Subject: Take-out arm for large moulding machines

We supply handling equipment to builders of injection moulding machines, who fit it to their own machines. For bumper lines we need a six-axis robot arm that stands on top of the fixed platen, reaches down into the open mould and sets the part down beside or behind the machine. We expect to take 300 a year.

The tool flange must carry 125 kg, gripper included, at a reach of 3.5 m from the first axis. It must also get 2 m below the platen's top, serve the full circle with no dead sector, and make a quarter turn with full load in 2 s. It should return to a taught point within 0.5 mm at the flange. Please include a gripper for bumpers up to 2.6 m long and 10 kg, whose ends sweep back about 0.3 m. They are gripped on the outside, which must not be marked.

The platen has eight M24 threads in three rows behind the arm: four at 140 and 400 mm either side of the centre line, two at 260 mm, and two at 90 mm, with 140 mm between rows. The first row is 880 mm behind the first axis. Whatever is fixed there may be 1.1 m wide, and everything together may weigh 4 t. The tool flange follows ISO 9409-1-160.

The air is warm and oily, and nothing may drip on the mouldings. If power fails, the arm must stay where it is, and a fitter must be able to free any one joint from outside. Our cabinet holds the drives and supplies 400 V and 24 V; air comes at 6 bar.

The maker is an iron foundry with its own machine shop. It can bore only up to 100 mm with a boring tool, and it can't grind gear teeth.

# The design

**Reaching down past its own foot**

The depth decides the layout. A gantry would dip into the mould well, but serving the full circle at 3.5 m would need rails all round. An ordinary upright arm has its shoulder near the first axis, and when it leans down the lower arm meets the edge of what it stands on. So I lean the frame forward: the shoulder is 600 mm ahead of axis 1 and 630 mm up, beyond the 490 mm nose of the mounting plate.

With a lower arm of 1,280 mm and an upper arm of 1,592 mm set 200 mm above the elbow, the wrist centre reaches 600 + 1,280 + 1,604 = 3,484 mm. The flange is 200 mm further out, at 3.68 m. With axis 2 at its 160° end and the upper arm hanging, the flange is 2.27 m below the platen's top.

Axis 3 could be driven from the frame through a parallel link, which keeps its motor off the arm. But the elbow needs 250° of travel, and a parallelogram folds flat before 180°. The motor and reducer therefore go at the elbow.

**Holding the arm up**

Stretched level, the arm loads axis 2 with about 14.5 kNm. I take 330 kg at 0.64 m, 250 at 1.3, 90 at 2.1, 130 at 2.8 and the 125 kg load at 3.08; the link masses are estimates. A 32 Nm motor through 292:1 at 82% gives 7.65 kNm, so half the load must be balanced. A counterweight 0.8 m behind the shoulder would need about a tonne for 8 kNm, which takes the whole above 4 t. A gas cylinder is smaller but has to be recharged. I choose steel springs.

Three nested springs pull a rod on a 140 mm crank. Their rates are about 97, 47 and 27 N/mm, from Gd⁴/8D³n. With the arm level they pull 61 kN on a lever of 132 mm, or 8 kNm, which leaves the drive 6.4. Folded right back it is worse: I estimate 7.4 kNm, close to the rating.

Axis 3 carries 125 × 1.79 + 130 × 1.5 + 90 × 0.85 = 495 kg·m, or 4.9 kNm, against the reducer's 5.39. The motor could give more; the reducer sets the limit.

For the quarter turn I estimate 5,500 kg·m² about axis 1 with the arm stretched. The 12 kNm peak gives 2.2 rad/s², so 100°/s is reached in 0.8 s and the turn takes 1.7 s.

**A full circle with a hard stop**

A fixed stop would cost range. Pin and lug are each 48 mm wide at a radius of 515 mm, so the axis would end 5° short each way. I let the pin tip 22° in a tapered pocket, which carries the end past ±180°. A rubber pad under its foot stands it up again. A full-speed overrun bends the pin, and it is then renewed. At 5,500 kg·m² that takes 8.4 kJ of its 8.6, so the inertia must be confirmed or the pin thickened.

Axis 1 has a hollow reducer, and the cables rise through a 100 mm tube. About 0.4 m of them takes the half turn, 450° a metre, so there the motor lines run as loose single cores.

**A wrist with cables inside**

Axes 4 and 5 each use three spur stages, 75/17 × 59/17 × 59/19 = 47.5:1. Cycloidal reducers with a closed centre would push the cables outside; here they pass through the output wheel on axis 4, and through the bearing stub opposite the gears on axis 5. A 16 Nm motor gives 715 Nm. That allows 125 kg with its centre about 0.3 m ahead of the flange, once the tilting head's own weight is taken off. Axis 6 has a compact cycloidal reducer of 105:1.

Gear play shows at the tool. The gear shafts run on fixed centres, cut in one set-up with the dowel holes, and only the motor slides to set its mesh. I expect 2.3 minutes of arc at the joint, or 0.13 mm over 200 mm.

**What the foundry makes**

Base, frame, arms and wrist are hollow castings in ductile iron. Weldments would need many fitted plates and stress relief at 300 sets a year, and this maker's trade is casting. Walls are mostly 11 to 20 mm, with bosses where screws and dampers go. Reducer seats reach 520 mm, far over the boring limit, so they are circle-milled and gauged one by one. The upper arm is split into flanged lengths that fit the lathe.

Gears are 16MnCr5, hobbed and case-hardened; an outside gear shop grinds the flanks. Gear covers are cast in A356. Pins and stub shafts are 42CrMo4, and brackets are cut and bent sheet. Motors, reducers, bearings, seals and dampers are bought.

The arm stands on a 100 mm plate of S355, held by ten M24 bolts and located by two sleeves. The plate is 980 mm wide. At the first row of platen bolts the stretched arm gives about 49 kNm: 22 from its own overhang, 21 from 23.3 kN at 0.88 m, and 6 from the plate. Over 880 × 100²/6 mm³ that is 33 MPa.

**Taking hold of a bumper**

Clamps would mark the outside, so I use silicone suction cups: eight of 32 mm along the middle and six of 60 mm on cranked side arms. The heads of the arms stand 2.5 m apart, and the cup on each head's front is 0.29 m ahead of the middle ones, to follow the swept ends. The cup area is 23,400 mm², so half a bar of vacuum holds 1.17 kN against 98 N of bumper.

**Power loss, assembly and service**

Each motor has a spring-applied brake that 24 V releases. Six flush buttons in the frame's cover feed one brake each, from a supply of their own. The cabinet's 24 V can go down with the power, so a fused 24 V battery comes with each arm. With the main switch locked off, the fitter plugs it into the base in place of the cabinet's power cable, and it feeds the buttons alone. A freed arm can drop, so it must be slung first; the model has no warning plate yet. A brake takes up to 24 V / 24 Ω = 1 A, so 7 Ah hold one open for 3.5 hours even at half the capacity. The battery needs regular charging and checks, and the model doesn't have it.

The order is base, axis 1 reducer and frame, then the lower arm between the frame's cheeks. The upper arm and wrist are built on a bench and joined at the elbow. The harness goes in before the covers close. The balancer is closed in a press and hung on its trunnions late. Each motor is held by four screws, those of axes 5 and 6 behind covers; for motor 1 the arm is leaned back first. Every gear case has two oil plugs.

**Check against the brief**

- 125 kg at 3.5 m: reach met, 3.68 m to the flange; the load stays open. A load centred 0.3 m beyond the flange adds 0.4 kNm. Axis 3 then bears 5.2 kNm of its 5.39, too close on estimated masses: they must be worked out, and a larger reducer fitted if need be. Axis 2, folded right back, misses with 7.8 against 7.65. The balancer must pull harder there; until then the loaded arm may pass through that pose but not stand in it. The heating of both axes wants a test.
- 2 m below the platen: met, 2.27 m.
- Full circle: met, ±180° with the tipping pin.
- Quarter turn in 2 s: 1.7 s by calculation; the inertia is to be confirmed.
- 0.5 mm repeatability: to be tested.
- Bumper size, sweep and weight: the cups suit the full 2.6 m. Much shorter bumpers are missed: they leave end cups in the air, which lets both vacuum circuits leak, so they need side arms of their own. Their lengths and bends are to be worked out from the mouldings' drawings, and the model doesn't have them. Marking and grip are to be tested on real mouldings, also after painting, as silicone can leave traces.
- Platen threads and 1.1 m width: met, eight matching holes and 980 mm. Tipped about the first row, the two rearmost bolts bear 70 kN each, a third of their proof load in class 8.8.
- 4 t: met, 3.43 t.
- Tool flange: met, 160 mm bolt circle.
- No drips: every oil case has seals; to be tested warm.
- Warm, oily air: not shown. Motors and buttons need a protection class, and the buyer must name the air's temperature, as heat lowers the motors' torque.
- Holding without power: brakes on all six axes, to be tested under load; that of axis 2 must be ordered for at least 7,800 / 292 = 27 Nm. Freeing one joint from outside: met with power, by the buttons; without it, open until the 24 V battery is in the model.
- Boring and gear limits: met, by circle milling and outside grinding.

One weak spot I can't accept on an estimate alone. With a knee 40 mm thick in the frame beside axis 2, I estimate 258 MPa at the drive's peak, against 320 yield. That is a margin of 1.24 where a break would drop the arm, so the knee is 54 mm thick, at the cost of under 2 kg. In proportion the peak falls to 258 × 40 / 54 = 191 MPa, below the 320 / 1.5 = 213 that I allow. But a stiffer knee also draws more load, so before release a new stress calculation and one for fatigue must bear this out, and then a test.

The other weak spots stay open. The cables to motor 6 flex round about 36 mm where I would like 45, so their loop must be widened and its life tested. The frame's two bores on axis 2 are cut from opposite sides, and their line must be checked. Near −40° on axis 2 the controller must limit axis 3, or fittings on the elbow can touch the balancer; the buyer has yet to confirm that the cabinet can do this.

design.py (build123d, millimetres) builds the pieces and their assembly, and ends with product, the parts list, where each made piece names the folder of its shop programs. Part 1 of 5:

FILE: design.py
"""Shelf-mounted six-axis robot, 125 kg at 3.5 m, on its adapter plate, with hose pack and bumper gripper."""

import math
from bisect import bisect
from dataclasses import dataclass, replace
from functools import cache
from itertools import accumulate

from build123d import *


X, Y, Z = Vector(1, 0, 0), Vector(0, 1, 0), Vector(0, 0, 1)
UP = (Align.CENTER, Align.CENTER, Align.MIN)

# ---------------------------------------------------------------- sizes

# Axes. Zero is lower arm upright and upper arm level; each link has x forward, y to the left and z up.
SHOULDER_X, SHOULDER_Z = 600, 630
LOWER_ARM, ELBOW_UP, UPPER_ARM, FLANGE_X = 1280, 200, 1592, 200
POSE = (71, 13, 52, -109, 81, -24)
RANGES = ((-180, 180), (-40, 160), (-180, 70), (-300, 300), (-120, 120), (-360, 360))
SPEEDS = (100, 90, 90, 150, 120, 235)

# Shop sizes
STOCK = 3  # on the machined faces of castings
LEAD = 0.8  # lead-in chamfers
PLAY = 0.06  # off the diameter of a pilot or a journal
PILOT_PLAY = 0.02  # off a pilot that centres gears, in a bore of the nominal size: an input gear runs within 0.03 of its reducer's axis
DRIVE, FIT, JOURNAL_FIT = 0.08, 0.02, 0.01  # interference of a turned pin, a bearing's seat, and a small bearing's journal (k5)
SHRINK = 0.0015  # interference of a gear on its shaft, as a share of the bore
END_FLOAT = 0.4  # of a gear shaft between its bearings
PAPER_T, SHIM_T = 0.5, 0.5
GASKET_T, LID_SPACER = 3, (6.4, 12, 2)  # a sheet cover is screwed down onto spacers, which squeezes its foam gasket by a third
BACKLASH, WRIST_BACKLASH = 0.06, 0.025  # off each gear's ground teeth: at the motor of axis 1, and in the trains of axes 4 and 5
PITCH = {3: 0.5, 4: 0.7, 5: 0.8, 6: 1, 8: 1.25, 10: 1.5, 12: 1.75, 16: 2, 20: 2.5, 24: 3}
CLEAR = {3: 3.2, 4: 4.5, 5: 5.5, 6: 6.6, 8: 9, 10: 11, 12: 13.5, 16: 17.5, 24: 25}
CAP_HEAD = {3: (5.5, 2.5), 4: (7, 3), 5: (8.5, 4), 6: (10, 5), 8: (13, 6), 10: (16, 8), 12: (18, 10), 16: (24, 14)}  # ISO 4762: head, key
SPOT_FACE, SPOT_DEPTH = 22, 1.5  # under an oil plug's seal (DIN 3852-1, M16 x 1.5)
CAP_SPOT, REAR_SPOT, SIDE_SPOT = 20, 13, 11  # spot faces under the screw heads of the cast covers (DIN 974-1), as deep as a plug's
SLOT_PLAY, SLOT_RUN = 0.03, 1  # a dowel's slot is this much wider than the pin's nominal size, and runs this far each way
CLAMP_HOLE = 6.6  # holes by which a casting is screwed to the machine's table

# Adapter plate and base; z = 0 is the mounting face
PLATE_T, PLATE_SKIN, PLATE_R, PLATE_CORNER, PLATE_REAR, PLATE_TAIL = 99, 1, 490, -905, -1240, 110
FOOT_R, FOOT_H, FOOT_WALL, FOOT_TOP, FOOT_GAP = 425, 120, 20, 16, 6
HOOD_W, HOOD_H, HOOD_WALL_X = 864, 222, -700
HOOD_SIDE = [(-755, FOOT_GAP, 12), (-830, HOOD_H, 14), (-507, HOOD_H, 40), (-400, 95, 40), (-400, FOOT_GAP, 12)]
NECK_R, WELL_R, NECK_UNDER, NECK_TOP = 200, 176, 200, 230
CHANNEL_W, RIB_T, RIB_Z = 250, 18, 20  # cable way under the base
ANCHOR_R, ANCHOR_ANGLES, ANCHOR_REAR, ANCHOR_TOP, ANCHOR_BOSS = 385, (36, 54, 66), (-240, -305), 124, 54
STOP_X, STOP_D, STOP_STEM, STOP_MOUTH, STOP_NECK, STOP_TOP = -515, 48, 42, NECK_TOP, 305, 370
# The frame's lug tips the stop pin against either end of its pocket, so that axis 1 ends a little past half a turn each way
STOP_PIVOT, STOP_TIP, STOP_BOSS, PIVOT_PIN = 150, 22, (84, 176), (16, 80)
STOP_FLOOR, STOP_FOOT, STOP_PAD = -28.5, -18, (42, 44, 12)  # the pin's flat foot presses on a rubber pad, which rights it again
# The drive's peak puts 220 MPa into the stem. An overrun bends it over the pocket's mouth, at 9.3 kN m, and the pin is then renewed: it takes 8.6 kJ
# before it lies under the lug, and the stretched robot brings 7.3 kJ at full speed with its rated load
STOP_LUG_W, STOP_LUG_ROOT, STOP_LUG_Z, STOP_LUG_NOSE = 48, 76, 305, 545
TUBE_D, TUBE_BORE, TUBE_FLANGE, TUBE_FOOT, TUBE_RING_Z, TUBE_TOP = 110, 100, 160, 219, 236, 470  # cable tube of axis 1
COWL_R, COWL_H, COWL_T, COWL_FLANGE, COWL_Z, COWL_HOLE, COWL_HOLE_Z = 80, 82, 2, 208, 480, 44, 44  # closes its top, and turns with the frame

# Hollow reducer of axis 1
R1_CARRIER, R1_BODY, R1_FLANGE, R1_PCD = 430, 520, 596, 560
R1_BOTTOM, R1_UNDER, SKIRT_Z, R1_TOP = 238, 304, 330, 385
CENTRE_HUB, CENTRE_Z, CENTRE_W = 140, 414, 24

# Frame
SKIRT_R, SKIRT_BOSS_R, SKIRT_BOSS_Z, SKIRT_STEP = 303, 318, 374, 15
CHAMBER_Z, DECK_Z, DECK_R, DECK_RIM, RIM_ANGLES, RIM_BLEND = 448, 475, 345, 510, (196, 280), 90
MOTOR_1_ANGLE, MOTOR_1_Z = 115, 485
CHEEK_Y, CHEEK_IN, POST_Y, POST_X, PAD_X, PAD_H = 370, 312, 280, 38, 80, 220
CHEEK = [(POST_X + 4, 452, 14), (POST_X + 4, 796, 14), (PAD_X + 8, 806, 14), (PAD_X + 8, 1036, 14), (121, 1036, 36), (194, 945, 200), (320, 875, 300),
         (545, 808, 300), (768, 700, 90), (775, 580, 90), (560, 435, 80), (330, 452, 200)]
CHEEK_POCKET = [(110, 500, 25), (110, 780, 25), (160, 800, 25), (165, 925, 12), (305, 845, 200), (425, 808, 15), (440, 690, 40), (505, 640, 40), (520, 560, 60),
                (620, 520, 15), (552, 470, 40), (330, 500, 100)]
WEB_Y, RING_IN, RING_Y, RING_R = 220, 175, 250, 254  # left cheek
KNEE = [(300, 394, 6), (372, 404, 60), (510, 404, 6), (420, 490, 6), (300, 490, 6)]  # carries the belly's left wall on to the reducer's ring
KNEE_IN, KNEE_Y = WEB_Y - 28, RING_Y - 4
POCKET_X, POCKET_Z, POCKET_W, POCKET_H, POCKET_WALL = 187, 640, 294, 336, 22
HUB_D, HUB_Y, HUB_BORE, ACCESS_D = 132, 402, 90, 84
ARM_FLOAT = 2  # reducer 2 locates the lower arm; the support bearing slides this far each way on its journal (g6)
LIFT_BOSSES, SMALL_BOSSES = ((102, 547), (341, 501)), ((117, 772), (334, 731))

# Lower arm: height, left side and right side (both measured to the right), back, front, corner radius
CROTCH_Z = 262
NOTCH_X, NOTCH_Z, NOTCH_W = 105, 316, 80  # in the crotch: clears the frame's stop lug with the arm right down
ARM_ROWS = [(CROTCH_Z, -150, 291, -35, 205, 55), (330, -146, 294, -24, 212, 38), (480, -55, 320, -45, 215, 22), (600, 15, 340, -62, 208, 22),
            (720, 78, 364, -92, 197, 22), (830, 150, 384, -122, 186, 22), (925, 184, 393, -140, 180, 22), (1110, 186, 398, -153, 174, 22),
            (1280, 186, 356, -156, 156, 22), (1355, 190, 334, -136, 136, 22), (1410, 204, 316, -84, 84, 22), (1434, 226, 298, -24, 24, 18)]
ARM_RELIEF = [(540, -60, 120, -120, -54, 20), (620, -20, 205, -140, -60, 20), (720, 30, 255, -170, -86, 20), (830, 100, 285, -200, -116, 20),
              (925, 130, 295, -220, -135, 20), (1040, 130, 290, -230, -156, 20)]
ARM_WALL = 18
LEG_IN, LEG_Y, LEG_R, LOBE_Y, LOBE_D = 114, 160, 190, 32, 116  # left leg
LEG_BACK, LEG_COVE, LEG_COVE_X = -38, 60, (-28, 186)  # its root is as wide as the crotch, and runs into it with a cove
STRAP_IN, STRAP_Y, STRAP_R = 242, 297, 96  # right leg
HEAD_Y, HEAD_FLOOR, HEAD_HOLE = 250, 282, 204

# Stops of axes 2 and 3: a lug meets a damper a little past each end of the range
OVERRUN, DAMPER_H = 3, 28
# Leaning back, the lower arm meets a buffer on the right cheek as well. Both are pressed to half their height 3 degrees on, and have then taken 3.9 kJ;
# the arm brings up to 3.6 kJ at full speed with its rated load. It is then still clear of the cheek and the balancer, and so is the drum of axis 3
BACK_OVERRUN, BACK_ROOM = 0.2, 3.4
BUFFER_W, BUFFER_L, BUFFER_H, BUFFER_PLATE, BUFFER_Y, BUFFER_Z = 70, 200, 62, 12, 272, 475
LEDGE_Y, LEDGE_T = 260, 70  # under the buffer; the balancer goes in past it
PEDESTAL_X, PEDESTAL_Y, PEDESTAL_LOW, PEDESTAL_TOP = 372, 136, 440, 560
HORN_ANGLE, HORN_R, HORN_Y, HORN_T = 52, 220, 154, 50  # on the arm housing; it swings over the top, clear of the cables

# Directions of the zero marks: degrees round axis 1, and from axis 2
MARK_1, MARK_2 = 60, Vector(1, 0, -1).normalized()

# Balancer; its own z runs along the rod, from the trunnions toward the eye
TRUNNION_X, TRUNNION_Z, CRANK, CRANK_ANGLE = 25, 930, 140, 36
CAN_R, CAN_WALL, CAN_FRONT, CAN_FLOOR, SEAM_Z, CAN_REAR, END_PLATE_T = 205, 13, 360, 338, -170, -500, 15
TRUNNION_D, TRUNNION_BOSS, TRUNNION_ROOT, TRUNNION_Y, TRUNNION_END = 70, 106, 208, 284, 347
BLOCK_T, BLOCK_R, BLOCK_EAR, BLOCK_SPAN = 80, 105, -30, 180
ROD_D, PISTON_D, PISTON_T, PISTON_Z, PISTON_STEP = 70, 370, 20, -465, 15
SLEEVE_PILOT, SLEEVE_REAR, SLEEVE_FRONT = 120, 210, 380
EYE_D, EYE_T, EYE_NECK, PIN_D = 160, 40, 115, 60
# Nested springs: outside, wire, coils, free length, hand. Together they pull 32 to 79 kN. They are packed in grease, 7 and 8 mm apart, and each ground end sits on a step of its own,
# round a pilot. With the curvature factor they see 590 to 600 MPa at full stroke, where the coils keep the gaps of EN 13906-1, and swing by 200 MPa or less between 13 and 85 degrees of axis 2
SPRINGS = {"outer": (370, 42, 9, 995, "right"), "middle": (272, 30, 12, 985, "left"), "inner": (196, 22, 16.5, 930, "right")}
SPRING_PLAY = 1.5  # a side, on the pilots

# Arm housing and upper arm; x is measured from axis 3
GEAR_FLOOR, GEAR_WALL, WING_ANGLE, NOSE_X = -180, 25, 10, 240
BARREL_ROWS = [(-170, -124, 124, 92, 326, 3.2, 200), (-100, -123, 123, 97, 326, 4, 200), (100, -123, 123, 97, 326, 4, 200), (185, -125, 125, 76, 325, 2.6, 200),
               (NOSE_X + STOCK, -122, 122, 78, 322, 2, 200)]
DRUM_IN, MOTOR_3_Y, MOTOR_PLATE_T = 76, 100, 30
DRUM_TAPER, DRUM_END, MOTOR_PLATE_SEAT, MOTOR_PLATE_STEP = 53, 286, 290, 10  # the drum tapers toward the motor, to pass the balancer's end
SPINDLE_END, EXTENDER, WASHER_T, WRIST_NECK = 266, 450, 1, 500
TUBE_WAIST, TUBE_WALL, TUBE_MOUTH, ARM_FLANGE, ARM_FLANGE_T, ARM_PCD, ARM_PILOT = 176, 11, 140, 232, 22, 206, 160
CABLE_BORE, REAR_COVER_D, REAR_COVER_H = 45, 200, 128

# Spur gears of axes 4 and 5, from the output back to the motor, and of axis 1: module, pinion, wheel
FINAL, MIDDLE, FIRST, CENTRE = (3, 17, 75), (2.5, 17, 59), (2, 19, 59), (3, 27, 109)
FINAL_X, MIDDLE_X, MOTOR_X = accumulate(m * (a + b) / 2 for m, a, b in (FINAL, MIDDLE, FIRST))
MOTOR_1_R = CENTRE[0] * (CENTRE[1] + CENTRE[2]) / 2
WHEEL_Z, WHEEL_W, WHEEL_SEAT, WHEEL_WEB, HUB_PILOT, HUB_PCD = 3, 36, 10, 22, 90, 68
FIRST_Z, MIDDLE_Z, STAGE_W, STAGE_BORE, JOURNAL_Z = 17, 41, 22, 32, 65
CASE_R, CASE_TAIL_R, CASE_WALL, COVER_H, COVER_BOSS = 136, 102, 16, 90, 80
# The shafts run on fixed centres: the bearing seats and dowel holes of a housing or a cover are cut in one set-up. The motor slides in its recess, from outside,
# until its mesh has the 0.05 mm of the other two. Together that is 2.3 minutes of arc at the joint
MOTOR_SLIDE, BEARING_BOSS, PINION_HOLE = 0.5, 80, 52

# Wrist; the origin is the wrist centre
FORK_IN, SEAL_BOSS_Y, FORK_Y, CROTCH_X, MOTOR_5_POCKET = 90, 84, 119, -205, 168
FORK_DRAFT = 2.5  # the housing is this much fuller at its parting
SIDE_COVER_H, SIDE_COVER_STEP, SIDE_COVER_BOSS = 62, 245, 44
TILT_R, TILT_Y, TILT_SEAT, TILT_REAR, TILT_BORE, MOTOR_6_X, R6_X = 82, 82, 78, -50, 122, 86, 168
STUB_PILOT, TILT_PAD_Y, TILT_STOP_X, TILT_WAIST, MARK_6_X = 85, 49, 110, 75, 55
# The bearing on the cable side is packed for life with lithium-complex grease (NLGI 2, EP), between the tilt seal and a seal in a cover of its own
BEARING_COVER_D, BEARING_COVER_SEAT, BEARING_COVER_T, GREASE_SEAL_TOP = 164, -3, 7, 13
CABLE_POST_D, CABLE_POST_H, CABLE_STUB_TURN = 15, 24, -105  # carries the clamp of motor 6's cables round with the tilt housing
DISC_D, DISC_T, DISC_PCD, DISC_RECESS = 200, 22, 160, 100  # ISO 9409-1-160-11-M12

# Gripper; the origin is the tool flange
BOOM_L, BOOM_D, BOOM_FLANGE, BOOM_HEAD, YOKE_T = 360, 86, 16, 140, 12
RAIL, RAIL_L, RAIL_Z = 45, 1750, 85
BAR_T, END_BAR_T, BAR_W, BAR_L, CUP_BARS, CUP_Z, END_BAR_Y = 30, 40, 50, 220, (-560, -260, 260, 560), 35, 850
STEM_D, STEM_L, SIDE_ARM_D = 16, 166, 25  # each tube is screwed in by its own diameter, and locked by a sealing nut
TUBE_NUTS = {STEM_D: (22, 6), SIDE_ARM_D: (32, 8)}  # across the flats, height
HEAD_BLOCK, HEAD_BLOCK_W, HEAD_BLOCK_H, HEAD_PORT_Z, CUP_PORT = 50, 40, 62, 40, 12
RAIL_WASHER = (8.4, 24, 2)  # bridges a rail's slot
RAIL_GRIP = RAIL + RAIL_WASHER[2]
CRANK_END, CRANK_R, CRANK_BEND, CRANK_RUN = 50, 60, 60, 390  # the side arms are cranked outward
GOOSE_RISE, GOOSE_R, GOOSE_ANGLE, GOOSE_REACH = 66, 55, 120, 70
RAIL_X = BOOM_L + YOKE_T
BAR_X = RAIL_X + RAIL

# Boards
BOARD_T, STANDOFF_H = 1.6, 10
MEASURING_BOARD, BRAKE_BOARD = (150, 90), (150, 50)
RESOLVER_SOCKETS, BRAKE_SOCKETS = [(22 * k - 55, -30) for k in range(6)], [(20 * k - 60, -16) for k in range(6)]
BRAKE_OHMS = (24, 24, 24, 36, 36, 56)

# Brake release buttons
BUTTON_BARREL = 16  # barrel thread, major diameter
BUTTON_HEAD = 18  # head diameter
BUTTON_HEAD_H = 2  # head height
BUTTON_BUTTON = 12  # button diameter
BUTTON_RAISE = 0.3  # how far the button stands above the head
BUTTON_TRAVEL = 2.5  # button travel
BUTTON_THREAD_L = 15  # threaded length behind the panel's front
BUTTON_DEPTH = 26  # depth behind the panel's front, without the tabs
BUTTON_TABS = [[-4.0, 0], [0, 0], [4.0, 0]]  # tabs' places, x and y
BUTTON_TAB_L = 7  # tab length
BUTTON_NUT = 18  # nut across flats
BUTTON_PANEL = 2  # panel thickness for which the nut is drawn
BUTTON_RING = []  # diameter of the light ring, on lit sizes

# Bearings, bushes and seals: bore, outside, width
GEAR_BEARING, WRIST_BEARING, NOSE_BEARING = (25, 52, 15), (90, 125, 23), (140, 190, 32)
WRIST_CAGE, NOSE_CAGE = (117, 4), (178, 6)  # free room for the cage behind a taper roller bearing's cup: diameter, depth
EYE_BEARING, ARM_BEARING, BUSH, WIPER = (60, 110, 34), (80, 140, 40), (70, 75, 50), (70, 80, 7)
TUBE_SEAL, NOSE_SEAL, SLEEVE_SEAL, TILT_SEAL, GREASE_SEAL = (110, 140, 12), (170, 200, 12), (45, 62, 8), (90, 110, 8), (105, 130, 12)
MAIN_CAP, FLANGE_CAP = (60, 8), (30, 6)  # sealing caps in the reducers' carriers: outside, width
TUBE_RING, LEG_RING = (109, 3), (18, 2)  # O-rings: bore, cord
DRIVE_DOWEL, DISC_DOWEL, TOOL_DOWEL = (10, 30), (8, 24), (12, 24)  # hardened: diameter, length
PIN_LAND, PIN_PLAY = 0.2, 0.04  # a diamond pin's lands: their width as a share of the diameter, and their play in the hole (e8)


@dataclass(frozen=True)
class Motor:
    """A servomotor: flange face on z = 0, shaft toward -z, sockets toward +x."""
    flange: float
    flange_t: float
    pcd: float
    screw: int
    spigot: float
    across: float
    length: float
    neck: tuple  # diameter, length
    shaft: tuple  # diameter, end
    key: tuple  # width, height, length
    block: tuple  # that carries the sockets: x of its face, z of its middle, width, height
    sockets: tuple  # the cables that each takes, its plug, y
    o_ring: tuple


MAIN_MOTOR = Motor(180, 18, 200, 12, 114, 170, 262, (40, 32), (32, 72), (10, 8, 32), (91, 232, 88, 36),
                   (("power", "M23 6", 0), ("brake", "M12 4", 31), ("resolver", "M12 8", -31)), (120, 3))
WRIST_MOTOR = Motor(130, 14, 145, 8, 110, 124, 215, (25, 42), (16, 64), (5, 5, 16), (-14, 228, 70, 28),
                    (("power", "M17 4", 0), ("brake", "M12 4", 25), ("resolver", "M12 8", -25)), (115, 2.5))
FLANGE_MOTOR = Motor(90, 10, 100, 6, 70, 84, 155, (18, 18), (14, 38), (5, 5, 16), (-12, 166, 48, 24),
                     (("power", "Mini-Fit 4", 15), ("resolver", "Micro-Fit 8", -1), ("brake", "Micro-Fit 2", -16)), (75, 2))
STAGE_KEY = (10, 8, 18)


@dataclass(frozen=True)
class Reducer:
    """A two-stage cycloidal reducer: output face on z = 0, motor toward +z."""
    carrier: float
    body: float
    flange: float
    pcd: float
    levels: tuple  # the case's front, both faces of its flange, its back
    gear: float  # the input gear's diameter
    planet: tuple  # diameter, width


R2 = Reducer(350, 410, 480, 448, (10, 90, 125, 140), 58, (130, 16))
R3 = Reducer(260, 310, 370, 342, (10, 38, 65, 100), 58, (90, 14))
R6 = Reducer(110, 130, 164, 147, (5, 20, 36, 52), 28, (36, 8))
BELL_FLANGE, BELL_Z = 150, 205


# ---------------------------------------------------------------- places

def on(origin, z, x=None):
    """The place at origin whose z and x point the given ways."""
    return Plane(origin, x or (Y if abs(z.X) > 0.9 else X), z).location


def polar(r, angle, z=0):
    return Vector(r * math.cos(math.radians(angle)), r * math.sin(math.radians(angle)), z)


def spot(place, *point):
    """Where a point of that place lies."""
    return (place * Pos(*point)).position


def way(place, direction):
    return spot(place, direction) - place.position


def circle(count, pcd, z=0, start=0):
    return [polar(pcd / 2, start + 360 * k / count, z) for k in range(count)]


def corners(w, h, z=0):
    return [Vector(i * w / 2, j * h / 2, z) for i in (-1, 1) for j in (-1, 1)]


BASE = Pos(0, 0, PLATE_T)
FRAME = BASE * Rot(0, 0, POSE[0])
SHOULDER = Pos(SHOULDER_X, 0, SHOULDER_Z)
ARM = FRAME * SHOULDER * Rot(0, POSE[1], 0)
ELBOW = Pos(0, 0, LOWER_ARM)
HOUSE = ARM * ELBOW * Rot(0, POSE[2], 0)
WRIST = HOUSE * Pos(UPPER_ARM, 0, ELBOW_UP) * Rot(POSE[3], 0, 0)
TILT = WRIST * Rot(0, POSE[4], 0)
TOOL = TILT * Pos(FLANGE_X, 0, 0) * Rot(POSE[5], 0, 0)

PIN = spot(Rot(0, CRANK_ANGLE, 0), -CRANK, 0, 0)  # on the lower arm
TRUNNION = Vector(TRUNNION_X, 0, TRUNNION_Z)
ROD_LINE = spot(SHOULDER * Rot(0, POSE[1], 0), PIN) - TRUNNION
EYE_Z = ROD_LINE.length
CAN = FRAME * on(TRUNNION, ROD_LINE.normalized(), Y.cross(ROD_LINE))

# Places on the links
PANEL_AT = on((HOOD_WALL_X - 2, 0, 108), -X, -Y)
CENTRE_AT = Rot(0, 0, MOTOR_1_ANGLE) * Pos(0, 0, CENTRE_Z)
COWL_AT = Rot(0, 0, -45) * on((0, 0, COWL_Z + COWL_H), -Z)
COWL_HOLE_AT = on((COWL_R + COWL_T, 0, COWL_H - COWL_HOLE_Z), X)
STOP_AT = Pos(STOP_X, 0, STOP_PIVOT)
MOTOR_1_AT = Rot(0, 0, MOTOR_1_ANGLE) * Pos(MOTOR_1_R, 0, MOTOR_1_Z)
R2_CASE_AT = SHOULDER * on((0, LEG_Y, 0), Y)
R2_CARRIER_AT = on((0, LEG_Y, 0), Y, PIN)
MOTOR_2_AT = R2_CASE_AT * Pos(0, 0, BELL_Z) * Rot(0, 0, 180)
HUB_AT = SHOULDER * on((0, -HUB_Y, 0), -Y)
POCKET_AT = on((POCKET_X, CHEEK_Y, POCKET_Z), Y, -X)
POCKET_FLOOR = POCKET_AT * Pos(0, 0, RING_Y - CHEEK_Y)
MEASURING_AT = POCKET_FLOOR * Pos(40, 85, STANDOFF_H)
BRAKE_BOARD_AT = POCKET_FLOOR * Pos(40, 2, STANDOFF_H)
BATTERY_AT = POCKET_FLOOR * Pos(-88, 80, 0)
BUTTON_HOLES = [Vector(20 + 36 * (k % 3), -78 - 36 * (k // 3)) for k in range(6)]  # in the board cover
BLOCKS_AT = [on(TRUNNION + Y * s * (TRUNNION_Y + 1), Y * s) for s in (1, -1)]
PIN_AT = on(PIN, Y)
R3_CASE_AT = on((0, -HEAD_Y, 0), Y)
R3_CARRIER_AT = ELBOW * R3_CASE_AT
MOTOR_3_AT = on((0, -MOTOR_3_Y, 0), Y, -X)
TRAIN_4 = on((GEAR_FLOOR, 0, ELBOW_UP), -X, way(Rot(-WING_ANGLE, 0, 0), Y))
TRAIN_5 = on((0, -FORK_Y, 0), -Y, -X)
SIDE_5 = on((0, FORK_Y, 0), Y, -X)
TRAIN_MOTOR = on((MOTOR_X, 0, -GEAR_WALL), -Z)
REAR_COVER_AT = TRAIN_4 * Pos(0, 0, COVER_H)
SPINDLE_AT = on((-UPPER_ARM, 0, 0), X)  # z along the upper arm, from axis 3
NECK_AT = on((-WRIST_NECK, 0, 0), X)
EXTENDER_AT = NECK_AT * Pos(0, 0, -WASHER_T - EXTENDER)
FOREARM_AT = SPINDLE_AT * Pos(0, 0, SPINDLE_END)
FOREARM = UPPER_ARM - WRIST_NECK - WASHER_T - EXTENDER - SPINDLE_END
TILT_AXIS = on((0, 0, 0), X)
R6_CASE_AT = on((R6_X, 0, 0), -X)
R6_CARRIER_AT = Pos(-FLANGE_X, 0, 0) * R6_CASE_AT
MOTOR_6_AT = on((MOTOR_6_X, 0, 0), -X)
TILT_CAP_AT = on((TILT_REAR, 0, 0), -X)
FACE = on((0, 0, 0), X, -Y)  # on the tool flange: z out of it, x along the gripper's rails


# ---------------------------------------------------------------- shapes

def outline(points):
    """A face through corners (x, y) or (x, y, radius)."""
    with BuildSketch() as sketch:
        turn = sum(a[0] * b[1] - a[1] * b[0] for a, b in zip(points, [*points[1:], points[0]]))
        Polygon(*[p[:2] for p in (points if turn > 0 else points[::-1])], align=None)
        for x, y, radius in (p for p in points if len(p) > 2 and p[2]):
            fillet(sketch.vertices().sort_by_distance((x, y, 0))[0], radius)
    return sketch.sketch


def rectangle(w, h, radius, x=0, y=0):
    return [(x + i * w / 2, y + j * h / 2, radius) for i, j in ((-1, -1), (1, -1), (1, 1), (-1, 1))]


def broken(points, size=LEAD):
    """A turned profile with its square outside corners chamfered, but for those that state a radius (0: sharp)."""
    turn = sum(a[0] * b[1] - a[1] * b[0] for a, b in zip(points, [*points[1:], points[0]]))
    out = []
    for a, b, c in zip([points[-1], *points], points, [*points[1:], points[0]]):
        back, ahead = Vector(a[:2]) - Vector(b[:2]), Vector(c[:2]) - Vector(b[:2])
        if len(b) == 2 and b[0] > 0 and abs(back.dot(ahead)) < 1e-6 and ahead.cross(back).Z * turn > 0 and min(back.length, ahead.length) > 2.2 * size:
            out += [(b[0] + v.X * size / v.length, b[1] + v.Y * size / v.length) for v in (back, ahead)]
        else:
            out.append(b)
    return out


def turned(profile):
    """A profile of (r, z) corners revolved about z."""
    with BuildPart() as part:
        revolve(Plane.XZ * outline(profile), Axis.Z)
    return part.part


def sleeve(bore, outside, z0, z1):
    return [(bore / 2, z0), (outside / 2, z0), (outside / 2, z1), (bore / 2, z1)]


def slab(shape, z0, z1, edge=0, place=Location()):
    """An outline extruded from z0 to z1 of a place, with both rims rounded."""
    with BuildPart() as part:
        extrude(Pos(0, 0, z0) * (outline(shape) if isinstance(shape, list) else shape), z1 - z0, Z)
        if edge:
            fillet(part.edges().group_by(Axis.Z)[0] + part.edges().group_by(Axis.Z)[-1], edge)
    return place * part.part


def across(shape, y0, y1, edge=0):
    """An outline in (x, z) extruded from y0 to y1."""
    return slab(shape, -max(y0, y1), -min(y0, y1), edge, on((0, 0, 0), -Y))


def boss(place, d, z0, z1, edge=0, draft=0):
    """A round boss or core from z0 to z1 of a place; d holds at z1, where the rim is rounded."""
    root = d / 2 + abs(z1 - z0) * math.tan(math.radians(draft))
    return place * turned([(0, z0), (root, z0), (d / 2, z1, edge) if edge else (d / 2, z1), (0, z1)])


def stations(path):
    """The places along a tube of straight lengths and bends (angle, radius); it starts along z and bends toward x."""
    places = [Location()]
    for step in path:
        angle, r = (step[0], math.copysign(step[1], step[0])) if isinstance(step, tuple) else (0, 0)
        places.append(places[-1] * (Pos(r, 0, 0) * Rot(0, angle, 0) * Pos(-r, 0, 0) if angle else Pos(0, 0, step)))
    return places


def bent_tube(d, wall, path):
    places = stations(path)
    with BuildPart() as part:
        with BuildLine() as line:
            for step, a, b in zip(path, places, places[1:]):
                if isinstance(step, tuple):
                    TangentArc(a.position, b.position, tangent=way(a, Z))
                else:
                    Line(a.position, b.position)
        with BuildSketch():
            Circle(d / 2)
            Circle(d / 2 - wall, mode=Mode.SUBTRACT)
        sweep(path=line.line)
    return part.part


def pear(inset=0):
    """The outline of a gear case: round the output wheel and round the motor."""
    big, small = CASE_R - inset, CASE_TAIL_R - inset
    angle = math.degrees(math.acos((big - small) / MOTOR_X))
    with BuildSketch() as sketch:
        with BuildLine():
            head = CenterArc((0, 0), big, angle, 360 - 2 * angle)
            tail = CenterArc((MOTOR_X, 0), small, -angle, 2 * angle)
            Line(head @ 1, tail @ 0)
            Line(tail @ 1, head @ 0)
        make_face()
    return sketch.sketch


def dish(inset, z0, z1, edge):
    """A gear case's outline drawn up with draft, its top rim rounded."""
    with BuildPart() as part:
        loft([Pos(0, 0, z) * pear(inset + z / 35) for z in (z0, z1)], ruled=True)
        fillet(part.edges().group_by(Axis.Z)[-1], edge)
    return part.part


def section(x, y0, y1, z0, z1, n, mid):
    """The outline across X at x: y0 to y1 wide at height mid, z0 to z1 high. n: 2 an ellipse, 6 nearly square."""
    y, half, edges = (y0 + y1) / 2, (y1 - y0) / 2, []
    for high in (z1 - mid, z0 - mid):
        turns = [k * math.pi / 400 for k in range(401)]
        rise = [abs(math.sin(t)) ** (2 / n) if 0 < k < 400 else 0 for k, t in enumerate(turns)]
        fine = [Vector(x, y + half * math.copysign(abs(math.cos(t)) ** (2 / n), math.cos(t)), mid + high * r) for t, r in zip(turns, rise)]
        run = [0, *accumulate((b - a).length for a, b in zip(fine, fine[1:]))]
        marks = [(bisect(run, s := run[-1] * k / 20) - 1, s) for k in range(1, 20)]
        points = [fine[0], *(fine[i] + (fine[i + 1] - fine[i]) * ((s - run[i]) / (run[i + 1] - run[i])) for i, s in marks), fine[-1]]
        ways = [Z * math.copysign(run[-1] / 20, sign * high) for sign in (1, -1)]
        edges.append(Edge.make_spline(points, ways, parameters=list(range(21)), scale=False))
    return Wire(edges)


def even(rows, count=20):
    """Rows at even steps, on curves that pass through the given ones and never overshoot them."""
    steps = [math.hypot(b[0] - a[0], max(abs(v - u) for u, v in zip(a[1:5], b[1:5]))) for a, b in zip(rows, rows[1:])]
    rates = [[(v - u) / h for u, v in zip(a, b)] for a, b, h in zip(rows, rows[1:], steps)]
    slopes = [rates[0], *([2 * p * q / (p + q) if p * q > 0 else 0 for p, q in zip(a, b)] for a, b in zip(rates, rates[1:])), rates[-1]]
    out = []
    for i in range(count):
        s, k = i * sum(steps) / (count - 1), 0
        while k < len(steps) - 1 and s > steps[k]:
            s, k = s - steps[k], k + 1
        t, h = s / steps[k], steps[k]
        out.append([(1 + 2 * t) * (1 - t) ** 2 * a + t * (1 - t) ** 2 * h * p + t * t * (3 - 2 * t) * b + t * t * (t - 1) * h * q
                    for a, b, p, q in zip(rows[k], rows[k + 1], slopes[k], slopes[k + 1])])
    return out


def box_section(z, y0, y1, x0, x1, radius):
    """The lower arm's outline at a height."""
    return (Pos(0, 0, z) * outline(rectangle(x1 - x0, y1 - y0, radius, (x0 + x1) / 2, -(y0 + y1) / 2))).wire()


def sculpted(rows, shape, wall=0):
    """A smooth solid through the rows' outlines; with wall, the room inside it."""
    if wall:
        near = [(rows[max(k - 1, 0)], rows[min(k + 1, len(rows) - 1)]) for k in range(len(rows))]
        rows = [(r[0] + wall * (k == 0), *(r[i] + wall * math.hypot(1, (b[i] - a[i]) / (b[0] - a[0])) * (1 if i % 2 else -1) for i in range(1, 5)), *r[5:])
                for k, (r, (a, b)) in enumerate(zip(rows, near))]
    return Solid.make_loft([shape(*r) for r in even(rows)])


def teeth(module, count, backlash):
    """An involute gear's outline, 20 degrees, with a tooth on +x."""
    pitch = module * count / 2
    base, root, tip = pitch * math.cos(math.radians(20)), pitch - 1.25 * module, pitch + module

    def half(r):
        roll = [math.acos(min(base / v, 1)) for v in (pitch, r)]
        return math.degrees((math.pi * module / 2 - backlash) / (2 * pitch) + math.tan(roll[0]) - roll[0] - math.tan(roll[1]) + roll[1])

    low, edges = max(base, root), []
    for k in range(count):
        middle = 360 * k / count
        for side in (-1, 1):
            edges.append(Edge.make_three_point_arc(*[polar(r, middle + side * half(r)) for r in (low, 0.55 * low + 0.45 * tip, tip)]))
            if low > root:
                edges.append(Edge.make_line(polar(root, middle + side * half(low)), polar(low, middle + side * half(low))))
        edges.append(Edge.make_three_point_arc(*[polar(tip, middle + side * half(tip)) for side in (-1, 0, 1)]))
        edges.append(Edge.make_line(polar(root, middle + half(low)), polar(root, middle + 360 / count - half(low))))
    return Face(Wire(edges))


# ---------------------------------------------------------------- machined features

@dataclass(frozen=True)
class Feature:
    """Something repeated at points; out points away from the metal, toward the tool or the screw's head."""
    points: list
    out: Vector

    def at(self, place):
        return replace(self, points=[spot(place, Vector(p)) for p in self.points], out=way(place, self.out))

    def seen(self, place):
        """The same, in the coordinates of a piece that stands at place."""
        return self.at(place.inverse())

    @property
    def places(self):
        return [Plane(p, z_dir=self.out).location for p in self.points]


@dataclass(frozen=True)
class Holes(Feature):
    """Drilled holes; thread is the length that is tapped, to d."""
    d: float
    depth: float
    thread: float = 0
    fine: float = 0
    reamed: bool = False

    @property
    def pitch(self):
        return self.fine or PITCH[self.d]

    @property
    def drill(self):
        return self.d - self.pitch if self.thread else self.d - 0.25 * self.reamed

    def cutter(self):
        r = (self.drill if self.thread else self.d) / 2
        mouth = [(self.d / 2, 0), (self.d / 2, -self.thread), (r, -self.thread)] if self.thread else [(r, 0)]
        return turned([(0, 0), *mouth, (r, -self.depth), (0, -self.depth - 0.6 * r)])


@dataclass(frozen=True)
class Seat(Feature):
    """A round face or bore, milled down to the points; mouth is the height of a fitting bore's lead-in."""
    d: float
    height: float
    name: str
    mouth: float = 0

    def cutter(self):
        r, top = self.d / 2, self.mouth or self.height
        wall = [(r, top - LEAD), (r + LEAD + 0.5, top + 0.5), (0, top + 0.5)] if self.mouth else [(r, top), (0, top)]
        return turned([(0, 0), (r, 0), *wall])


@dataclass(frozen=True)
class SpotFaces(Seat):
    """Shallow seats of the size of a flat drill."""


@dataclass(frozen=True)
class Flat:
    """A face milled down to z = 0 of a place, within a rounded rectangle."""
    place: Location
    w: float
    h: float
    height: float
    name: str
    radius: float = 11

    def at(self, place):
        return replace(self, place=place * self.place)

    @property
    def places(self):
        return [self.place]

    @property
    def out(self):
        return way(self.place, Z)

    def cutter(self):
        return slab(rectangle(self.w, self.h, self.radius), 0, self.height)


@dataclass(frozen=True)
class Slot(Flat):
    """A pocket with round ends that runs along x of its place."""

    def cutter(self):
        with BuildSketch() as sketch:
            SlotOverall(self.w, self.h)
        return slab(sketch.sketch, 0, self.height)


@dataclass(frozen=True)
class Screws(Feature):
    """Screws whose heads bear at the points, and whose threads begin after grip."""
    d: int
    length: float
    grip: float

    @property
    def clear(self):
        return Holes(self.points, self.out, CLEAR[self.d], self.grip + 1)

    @property
    def tapped(self):
        thread = self.length - self.grip + 2 * PITCH[self.d]
        return Holes([Vector(p) - self.out * self.grip for p in self.points], self.out, self.d, thread + 2 * PITCH[self.d], thread)

    def spot_faces(self, d):
        return SpotFaces(self.points, self.out, d, 2 * STOCK, "seats of the screw heads")

    def through(self, wall):
        return replace(self, length=self.grip + wall + 1).tapped


def face(place, d, z, name, height=2 * STOCK):
    """A round face at z of a place, looking along its +z; with a negative height, along its -z."""
    return Seat([Z * z], Z * math.copysign(1, height), d, abs(height), name).at(place)


def bore(place, d, floor, mouth, name):
    """A fitting bore along z of a place, from its mouth to its floor."""
    return Seat([Z * floor], Z * math.copysign(1, mouth - floor), d, abs(mouth - floor), name, abs(mouth - floor)).at(place)


def clamps(points, out, depth):
    return Holes(points, out, CLAMP_HOLE, depth)


def hole_and_slot(dowels, out, d, depth):
    """What goes over two dowels that are fast in the other piece: a reamed hole locates, and a slot in line with it takes up the scatter of their distance"""
    first, second = dowels
    floor = on(second - out * depth, out, (second - first).normalized())
    return Holes([first], out, d, depth, reamed=True), Slot(floor, d + SLOT_PLAY + 2 * SLOT_RUN, d + SLOT_PLAY, depth, "dowel slot")


def port(place, d, thread, depth, pitch=1.5):
    return Holes([Vector()], Z, d, depth, thread, pitch).at(place)


def zero_mark(point, out):
    """Each axis has one on both of its links. At zero the two lie in one plane with the axis, and take the pins of its calibration gauge"""
    return Holes([Vector(point) + out * 2], out, 6, 10, reamed=True)


def machined(blank, work):
    """The blank with its seats, flats and holes cut."""
    with BuildPart() as part:
        add(blank)
        for kinds in ((Seat, Flat), Holes):
            cutters = [place * cutter for f in work if isinstance(f, kinds) for cutter in [f.cutter().solid()] for place in f.places]
            if cutters:
                add(cutters, mode=Mode.SUBTRACT, clean=False)
    return part.part


def motor_screws(motor, length):
    return Screws(circle(4, motor.pcd, motor.flange_t, 45), Z, motor.screw, length, motor.flange_t)


@dataclass(frozen=True)
class Clip:
    """A cable clamp: its screw stands on z of the place, and the bundle runs along y on the +x side."""
    place: Location
    d: float

    @property
    def band(self):
        return 6 if self.d > 40 else 2.5

    @property
    def centre(self):
        return Vector(self.d / 2 + self.band + 8, 0, self.d / 2 + self.band)

    @property
    def screw(self):
        return Screws([Z * self.band], Z, 6, 12, self.band).at(self.place)


# ---------------------------------------------------------------- screws and fittings, in their link's or their piece's coordinates

# Base
ANCHORS = Screws([polar(ANCHOR_R, s * a, ANCHOR_TOP + 4) for s in (-1, 1) for a in ANCHOR_ANGLES]
                 + [Vector(x, s * ANCHOR_R, ANCHOR_TOP + 4) for s in (-1, 1) for x in ANCHOR_REAR], Z, 24, 160, ANCHOR_TOP + 4)
GUIDES = [Vector(-60, s * ANCHOR_R, 0) for s in (-1, 1)]
PLATEN_HOLES = [Vector(x, s * y, PLATE_SKIN) for x, y in ((-880, 400), (-880, 140), (-1020, 260), (-1160, 90)) for s in (-1, 1)]
BLANKING_SCREWS = Screws([Vector(-620, 5 - HOOD_W / 2, 158), Vector(-72, -FOOT_R, 95), Vector(-50, -FOOT_R, 50)], -Y, 8, 10, 0)  # in the earthing points
NECK_SCREWS = Screws(circle(18, 280, NECK_UNDER), -Z, 16, 55, NECK_TOP - NECK_UNDER)
BOTTOM_SCREWS = Screws([polar((NECK_R + WELL_R) / 2, a, RIB_Z - 2) for a in (-90, 0, 90)]
                       + [Vector(x, s * (CHANNEL_W + RIB_T) / 2, RIB_Z - 2) for x in (-300, -640) for s in (-1, 1)], -Z, 6, 12, 2)
PANEL_W, PANEL_H, PANEL_T = 290, 160, 4
PANEL_OPENING, PANEL_GRIP = (PANEL_W - 56, PANEL_H - 44, 16), LID_SPACER[2] + PANEL_T
PANEL_SCREWS = Screws([Vector(i * (PANEL_W / 2 - 12), j * (PANEL_H / 2 - 12), PANEL_GRIP) for i in (-1, 0, 1) for j in (-1, 0, 1) if i or j], Z, 6, 16, PANEL_GRIP)
POWER_AT, SIGNAL_AT, AIR_AT = (Pos(x, -10, PANEL_T) for x in (0, -95, 95))
SOCKET_CUTOUT = (112, 35)  # bulkhead housing of size 24B
SOCKET_SCREWS = Screws(corners(130, 32, 5), Z, 4, 10, 5)
EARTH_AT = on((-580, 70, 188), -Z)  # under the hood's roof
EARTH_SCREW = Screws([Z * 1], Z, 6, 10, 1)

# Axis 1
SKIRT_SCREWS = Screws(circle(32, R1_PCD, R1_UNDER), -Z, 12, 50, SKIRT_Z - R1_UNDER)
CENTRE_SCREWS = Screws(circle(6, 166, 14), Z, 8, 25, 14)
COWL_SCREWS = Screws(circle(6, COWL_FLANGE - 18, COWL_H - COWL_T, 30), -Z, 6, 12, COWL_T)
# The bosses take optional lugs that shorten the range; none is fitted
SKIRT_ANGLES = range(90, 271, SKIRT_STEP)

# Axis 2
BELL_SCREWS = Screws(circle(20, R2.pcd, BELL_FLANGE, 9), Z, 12, 80, BELL_FLANGE - R2.levels[1])
LEG_SCREWS = Screws([polar(150, group + 15 * k, R2.levels[3] + 2) for group in (60, 180, 300) for k in range(-2, 3)], Z, 16, 170, R2.levels[3] + 2)
HUB_SCREWS = Screws(circle(6, 110, 12), Z, 8, 25, 12)
LID_T = 3
LID_TOP = LID_SPACER[2] + LID_T
LID_SCREWS = Screws([Vector(i * (POCKET_W - POCKET_WALL) / 2, j * (POCKET_H / 2 - 40), LID_TOP) for i in (-1, 1) for j in (-1, 0, 1)]
                    + corners(100, POCKET_H - POCKET_WALL, LID_TOP), Z, 6, 12, LID_TOP)
GROMMET_AT, GROMMET_D = POCKET_FLOOR * Pos(-66, -110, 0), 50
MEASURING_HOLES = corners(MEASURING_BOARD[0] - 10, MEASURING_BOARD[1] - 10)
BRAKE_HOLES = corners(BRAKE_BOARD[0] - 50, BRAKE_BOARD[1] - 10)
STANDOFFS = Screws([spot(place, p - Z * STANDOFF_H) for place, holes in ((MEASURING_AT, MEASURING_HOLES), (BRAKE_BOARD_AT, BRAKE_HOLES)) for p in holes], Y, 3, 6, 0)
BOARD_SCREWS = Screws([p + Y * (STANDOFF_H + BOARD_T) for p in STANDOFFS.points], Y, 3, 6, BOARD_T)
BATTERY_SCREWS = Screws([Vector(0, s * 44, 3) for s in (-1, 1)], Z, 4, 10, 3)

# Balancer
BLOCK_FOOT = PAD_X - TRUNNION_X
BLOCK_SCREWS = Screws([Vector(BLOCK_EAR, s * BLOCK_SPAN / 2, BLOCK_T / 2) for s in (-1, 1)], -X, 16, 110, BLOCK_FOOT - BLOCK_EAR)
SEAM_SCREWS = Screws([polar(CAN_R + 22, lobe + a, SEAM_Z - 20) for lobe in range(0, 360, 90) for a in (-12, -4, 4, 12)], -Z, 12, 40, 20)
SEAM_DOWELS = [polar(CAN_R + 18, a, SEAM_Z) for a in (21, 201)]
END_SCREWS = Screws([polar(CAN_R + 27, lobe + a, CAN_REAR - END_PLATE_T) for lobe in range(0, 360, 90) for a in (-10, 0, 10)], -Z, 16, 40, END_PLATE_T)
CAP_AT, CAP_T = on((0, 0, CAN_REAR - END_PLATE_T), -Z), 8
CAP_SCREWS = Screws(circle(8, 196, CAP_T - SPOT_DEPTH), Z, 10, 20, CAP_T - SPOT_DEPTH)
SLEEVE_SCREWS = Screws(circle(6, 160, SLEEVE_FRONT), Z, 10, 35, SLEEVE_FRONT - CAN_FRONT)
PISTON_SCREWS = Screws(circle(4, 40, PISTON_Z - 12), -Z, 16, 55, 27)
ROD_Z = PISTON_Z + PISTON_STEP
ROD_L = round(EYE_Z - EYE_NECK - ROD_Z)
ROD = CAN * Pos(0, 0, EYE_Z - EYE_NECK - ROD_L - ROD_Z)

# Axis 3
ELBOW_SCREWS = Screws(circle(24, R3.pcd, R3.levels[1], 7.5), -Z, 12, 50, R3.levels[2] - R3.levels[1])
HEAD_SCREWS = Screws(circle(12, 168, HEAD_Y - HEAD_FLOOR), -Z, 16, 60, HEAD_FLOOR - HEAD_Y)
MOTOR_PLATE_SCREWS = Screws(circle(6, 272, -MOTOR_PLATE_T), -Z, 8, 40, MOTOR_PLATE_T)
MAIN_MOTOR_SCREWS, WRIST_MOTOR_SCREWS, FLANGE_MOTOR_SCREWS = motor_screws(MAIN_MOTOR, 35), motor_screws(WRIST_MOTOR, 25), motor_screws(FLANGE_MOTOR, 16)

# Gear cases of axes 4 and 5
CASE_ANGLE = math.degrees(math.acos((CASE_R - CASE_TAIL_R) / MOTOR_X))

def on_rim(share, side):
    """A point in the middle of a gear case's straight wall."""
    return X * MOTOR_X * share + polar(CASE_R + (CASE_TAIL_R - CASE_R) * share - CASE_WALL / 2, side * CASE_ANGLE)


RIM = [p for s in (-1, 1) for p in (polar(CASE_R - CASE_WALL / 2, s * 148), on_rim(0, s), on_rim(0.5, s), on_rim(1, s))] + [X * (MOTOR_X + CASE_TAIL_R - CASE_WALL / 2)]
DOWELS = [on_rim(0.2, 1), on_rim(0.62, -1)]
COVER_SCREWS = Screws([p + Z * COVER_BOSS for p in RIM], Z, 8, 90, COVER_BOSS)
SIDE_SCREWS = Screws([p + Z * (SIDE_COVER_BOSS - SPOT_DEPTH) for p in RIM], Z, 6, 55, SIDE_COVER_BOSS - SPOT_DEPTH)
STUB_END = TILT_SEAT - FORK_Y
HUB_DOWELS = circle(2, HUB_PCD, 0, 15)  # each bears 30 kN at the peak torque, should the screws' friction bear nothing
HUB_HOLES = [p for k, p in enumerate(circle(12, HUB_PCD, 0, 15)) if k % 6]
ROLL_SCREWS = Screws([p + Z * WHEEL_WEB for p in HUB_HOLES], Z, 10, 30, WHEEL_WEB - WHEEL_SEAT)
BEND_SCREWS = Screws([p + Z * WHEEL_WEB for p in HUB_HOLES], Z, 10, 80, WHEEL_WEB - STUB_END)
STUB_SCREWS = Screws([p + Z * WHEEL_SEAT for p in HUB_HOLES], Z, 10, 65, WHEEL_SEAT - STUB_END)
ROLL_WHEEL_AT = (WRIST * SPINDLE_AT).inverse() * HOUSE * TRAIN_4  # the output wheels on their own links
BEND_WHEEL_AT, CABLE_STUB_AT = Rot(0, -POSE[4], 0) * TRAIN_5, SIDE_5 * Rot(0, 0, CABLE_STUB_TURN)
CABLE_POST_AT = CABLE_STUB_AT * Pos(HUB_DOWELS[0] + Z * WHEEL_SEAT)
BEARING_COVER_SCREWS = Screws(circle(4, BEARING_COVER_D - 12, BEARING_COVER_SEAT + BEARING_COVER_T, 45), Z, 5, 16, BEARING_COVER_T)
REAR_SCREWS = Screws(circle(4, REAR_COVER_D - 24, 10, 45), Z, 6, 20, 10)
GLAND_AT = on((REAR_COVER_D / 2 + 6, 0, 84), X)

# Upper arm
ROOT_SCREWS = Screws(circle(12, ARM_PCD, ARM_FLANGE_T, 15), Z, 12, 40, ARM_FLANGE_T)
WRIST_SCREWS = Screws(circle(12, ARM_PCD, -WASHER_T - ARM_FLANGE_T, 15), -Z, 12, 45, WASHER_T + ARM_FLANGE_T)
TUBE_DOWEL = X * ARM_PCD / 2  # clocks each flange

# Axis 6
R6_SCREWS = Screws(circle(8, R6.pcd, R6.levels[1], 22.5), -Z, 8, 30, R6.levels[2] - R6.levels[1])
DISC_SCREWS = Screws(circle(8, 76, -13), -Z, 10, 30, 13)
DISC_DOWEL_AT = Rot(0, 0, 22.5) * Pos(DISC_SCREWS.points[0])
DISC_DOWEL_HOLE = Holes([Vector()], -Z, DISC_DOWEL[0], DISC_DOWEL[1] + 1, reamed=True).at(DISC_DOWEL_AT)
TILT_CAP_SCREWS = Screws(circle(4, 146, 8, 45), Z, 6, 20, 8)
FLANGE_THREADS = Holes(circle(12, DISC_PCD, 0, -90)[1:], Z, 12, DISC_T + 8, DISC_T + 4)
FLANGE_DOWEL = polar(DISC_PCD / 2, -90)

# Gripper, on the flange's face
BOOM_SCREWS = Screws(circle(6, DISC_PCD, BOOM_FLANGE), Z, 12, 35, BOOM_FLANGE)
YOKE_SCREWS = Screws(corners(104, 44, RAIL_X), Z, 10, 30, YOKE_T)
RAIL_SCREWS = Screws([p for span in (200, 320) for p in corners(span, 2 * RAIL_Z, RAIL_X + RAIL_GRIP)], Z, 8, 55, RAIL_GRIP)
BARS_AT = [Pos(x, 0, BAR_X) for x in CUP_BARS]
END_BARS_AT = [Pos(s * END_BAR_Y, 0, BAR_X) for s in (-1, 1)]
BAR_SCREWS = Screws([Vector(s * 17, s * RAIL_Z, -RAIL_GRIP) for s in (-1, 1)], -Z, 8, 60, RAIL_GRIP)
BAR_PORT = on((0, BAR_L / 2, BAR_T / 2 - 3), Y)
STEMS_AT = [bar * Pos(0, s * CUP_Z, BAR_T - STEM_D) for bar in BARS_AT for s in (-1, 1)]
SIDE_ARM_PATH = [CRANK_END, (CRANK_BEND, CRANK_R), CRANK_RUN, (-CRANK_BEND, CRANK_R), CRANK_END]
GOOSE_PATH = [GOOSE_RISE, (GOOSE_ANGLE, GOOSE_R), GOOSE_REACH]
SIDE_ARMS_AT = [bar * Pos(0, CUP_Z, END_BAR_T - SIDE_ARM_D) * Rot(0, 0, turn) for bar, turn in zip(END_BARS_AT, (180, 0))]
HEADS_AT = [Pos(spot(arm * stations(SIDE_ARM_PATH)[-1], -Z * SIDE_ARM_D)) for arm in SIDE_ARMS_AT]
HEAD_PORTS = [on((0, s * HEAD_BLOCK / 2, HEAD_PORT_Z), Y * s, Z) for s in (-1, 1)]
GOOSENECKS_AT = [head * side * Pos(0, 0, -STEM_D) * Rot(0, 0, 25 * i * j) for i, head in zip((1, -1), HEADS_AT) for j, side in zip((-1, 1), HEAD_PORTS)]
GOOSE_END = stations(GOOSE_PATH)[-1]
CUPS_AT = [p * Pos(0, 0, STEM_L) for p in STEMS_AT]
HOLDERS_AT, HOLDER_H = [p * GOOSE_END for p in GOOSENECKS_AT], 24
WING_CUPS_AT = [p * Pos(0, 0, HOLDER_H) for p in HOLDERS_AT] + [p * Pos(0, 0, HEAD_BLOCK_H) for p in HEADS_AT]
STEM_NUTS_AT = [p * Pos(0, 0, STEM_D) for p in STEMS_AT + GOOSENECKS_AT]
ARM_NUTS_AT = [p * Pos(0, 0, SIDE_ARM_D) for p in SIDE_ARMS_AT] + [p * Rot(180, 0, 0) for p in HEADS_AT]
VALVE_BOX_AT = on((-420, RAIL_Z, RAIL_X), -Z, -X)
EJECTORS_AT = [Pos(x, RAIL_Z, BAR_X) for x in (-705, 0)]
SWITCH_SOCKET = on((0, 20, 78), -Y)  # M8, on an ejector's vacuum switch
INPUT_SOCKETS = [on((x, -26, 40), -Y) for x in (45, -45)]  # M8, on the valve box
UNIT_SCREWS = Screws([Vector(s * 25, 0, -RAIL_GRIP) for s in (-1, 1)], -Z, 8, 55, RAIL_GRIP)
SHEET_T, SHEET_R = 6, 6
POST_AT = on((0, BOOM_D / 2 + 15, 160), Y, Z) * Rot(0, 0, 90)  # foot of the hose post, on the boom
POST_H = 125
TOOL_BOX_AT = on((50, 135, BOOM_L), -Z, -X)
BOX_H, TOOL_BOX_H = 120, 105
FOOT_SCREWS = Screws([Vector(s * 14, 0, SHEET_T) for s in (-1, 1)], Z, 8, 20, SHEET_T)

# Brackets of the hose pack, on the arm housing
TOP_BRACKET_AT, TOP_OFFSET = Pos(-20, 0, 340), 105
TOP_SCREWS = Screws([Vector(s * 70, 0, SHEET_T) for s in (-1, 1)], Z, 8, 20, SHEET_T)
BOX_BRACKET_AT = on((175, 0, 68), -Z, Y)
BOX_BRACKET_SCREWS = Screws([Vector(s * 25, 0, SHEET_T) for s in (-1, 1)], Z, 8, 20, SHEET_T)
BOX_AT = BOX_BRACKET_AT * on((105, -40 + SHEET_T, 135), Y)
COUPLING_AT = Pos(25, -20, BOX_H)
COUPLING_PORT = port(COUPLING_AT, 20, 14, 18)
BOX_SCREWS = Screws([Vector(s * 92, 0, 4) for s in (-1, 1)], Z, 6, 10, 4)
HOSE_RAIL_AT = on((170, -128, 240), -Y)
HOSE_RAIL_T = 12
HOSE_RAIL_SCREWS = Screws([Vector(s * 35, 0, HOSE_RAIL_T) for s in (-1, 1)], Z, 10, 25, HOSE_RAIL_T)
DRUM_HOLES = [Rot(0, angle, 0) * on((0, -140, -R3.flange / 2), -Z) for angle in range(30, 91, 15)]  # tapped, for the user's brackets

# Dampers and oil plugs
DAMPER_SCREW = Screws([Z * 8], Z, 8, 20, 8)
HEAD_BUFFER = on((-160, -292, LOWER_ARM - 15), -X)  # guards the back of the head, and ends no axis
BELLY_BUFFER = on((335, -248, 382), -Z)  # guards the belly's corner, and ends no axis
FRAME_DAMPERS = [Pos(PEDESTAL_X, PEDESTAL_Y, PEDESTAL_TOP), on((PEDESTAL_X, PEDESTAL_Y, PEDESTAL_LOW), X)]
ANVIL_AT = Pos(-44, -BUFFER_Y, BUFFER_Z) * Rot(0, -8, 0) * on((0, 0, 0), X)  # on the lower arm's back
BUFFER_AT = SHOULDER * Rot(0, RANGES[1][0] - BACK_OVERRUN, 0) * ANVIL_AT * Pos(0, 0, -BUFFER_H)
BUFFER_SCREWS = Screws([Vector(-10, s * 55, BUFFER_PLATE) for s in (-1, 1)], Z, 8, 30, BUFFER_PLATE)
HORN = Rot(0, HORN_ANGLE, 0) * Pos(0, -HORN_Y, HORN_R)
ELBOW_DAMPERS = [HORN * on((s * HORN_T / 2, 0, 0), X * s) for s in (-1, 1)]
ELBOW_LUGS = [ELBOW * Rot(0, end + s * OVERRUN, 0) * place * Pos(0, 0, DAMPER_H) for end, s, place in zip(RANGES[2], (-1, 1), ELBOW_DAMPERS)]
WRIST_DAMPERS = [Rot(0, end + s * OVERRUN, 0) * on((TILT_STOP_X, 0, -s * (TILT_R + DAMPER_H)), Z * s, Y) for end, s in zip(RANGES[4], (-1, 1))]
# Each gear case has two plugs: one to fill and vent it, and one that drains it, on axes 3 to 6 with that plug turned lowest
FRAME_PLUG = Pos(polar(245, 192, 556))
DRAIN_PLUG = Rot(0, 0, 11.5 * 360 / len(SKIRT_SCREWS.points)) * on((R1_BODY / 2 + 1, 0, R1_BOTTOM + 23), X)  # in reducer 1, just above its seal
BELL_PLUGS = [Pos(0, s * 135, BELL_Z - 4) for s in (-1, 1)]
DRUM_PLUGS = [Rot(0, angle, 0) * on((0, -137, -R3.flange / 2 - 4), -Z) for angle in (-35, -102)]
COVER_PLUGS, BARREL_PLUG = [Pos(x, 0, COVER_H) for x in (MOTOR_X + 50, -80)], Pos(140, 0, 331)
TILT_PLUGS = [Rot(angle, 0, 0) * Pos(111, 0, TILT_R + 3) for angle in (45, 225)]

# Cable clamps
TRUNK, BRANCH, TWIG, SPUR, SPRIG, CONDUIT = 23, 29, 18, 16, 12.5, 42
POCKET_BUNDLE = 25
DRUM_LUG = Rot(0, 55, 0) * on((-25, -45, -R3.flange / 2 - 4), -Z, X)
CLIPS = {
    "channel": Clip(on((-400, 22, 92), -Z, -Y), TRUNK),
    "deck": Clip(Rot(0, 0, -135) * Pos(-22, 200, DECK_Z), TRUNK),
    "cross": Clip(Pos(262, -20, DECK_Z), BRANCH),
    "motor 1": Clip(on((-190, -8, DECK_Z), Z, Y), SPUR),
    "motor 2": Clip(Pos(-10, 325, DECK_Z + 4), SPUR),
    "floor": Clip(on((345, -245, DECK_Z), Z, Y), BRANCH),
    "strap": Clip(on((40, -STRAP_IN, 200), Y), BRANCH),
    "arm": Clip(on((-4, -175, 925), Y) * Rot(0, 0, 30), BRANCH),
    "drum": Clip(DRUM_LUG, BRANCH),
    "wing": Clip(TRAIN_4 * on(on_rim(0.76, 1) + polar(CASE_WALL / 2 + 4, CASE_ANGLE) - Z * 16, polar(1, CASE_ANGLE), polar(1, CASE_ANGLE - 90)), TWIG),
    "wrist": Clip(SIDE_5 * Pos(216, -78, 0) * Rot(0, 0, 90), TWIG),
    "carrier": Clip(Pos(0, 0, CABLE_POST_H), SPRIG),
    "top": Clip(on((200, -TOP_OFFSET, 70), -Y, Z) * Rot(0, 0, -50), CONDUIT),
    "rail up": Clip(Pos(560, -75, HOSE_RAIL_T) * Rot(0, 0, -90), CONDUIT),
    "rail down": Clip(Pos(620, -85, HOSE_RAIL_T) * Rot(0, 0, 90), CONDUIT),
    "post": Clip(on((-35, -40, POST_H - 20), -Y, Z), CONDUIT),
}


def plug_seat(place):
    return face(place, SPOT_FACE, -SPOT_DEPTH, "plug seat", 2 * SPOT_DEPTH)


def oil_ports(places, depth):
    """The spot face and the thread for each oil plug."""
    return [feature for place in places for feature in (plug_seat(place), port(place * Pos(0, 0, -SPOT_DEPTH), 16, 16.5, depth - SPOT_DEPTH))]


def dowel_holes(points, z, out, depth=DRIVE_DOWEL[1] / 2 + 1):
    return Holes([p + Z * z for p in points], out, DRIVE_DOWEL[0], depth, reamed=True)


def angle_bracket(foot, upright, offset=40, window=()):
    """Sheet bent once: a foot (x0, x1, y1) on z = 0, and an upright outline in (x, z) whose outside lies at y = -offset."""
    x0, x1, y1 = foot
    knee = SHEET_R + SHEET_T
    with BuildPart() as part:
        profile = [(y1, 0), (-offset, 0, knee), (-offset, knee + 1), (SHEET_T - offset, knee + 1), (SHEET_T - offset, SHEET_T, SHEET_R), (y1, SHEET_T)]
        add(slab(profile, x0, x1, place=on((0, 0, 0), X)))
        add(across([(x0, knee + 1), (x1, knee + 1), *upright], -offset, SHEET_T - offset))
        if window:
            add(across(window, -offset, SHEET_T - offset), mode=Mode.SUBTRACT)
    return part.part


# ---------------------------------------------------------------- adapter plate and base

def round_nosed(radius, rear):
    """Half a circle in front, and straight sides back to the given corners."""
    with BuildSketch() as sketch:
        Circle(radius)
        add(outline([(0, radius), *rear, *[(p[0], -p[1], *p[2:]) for p in rear[::-1]], (0, -radius)]))
    return sketch.sketch


BASE_FEET = [Vector(p.X, p.Y, 0) for p in ANCHORS.points] + GUIDES
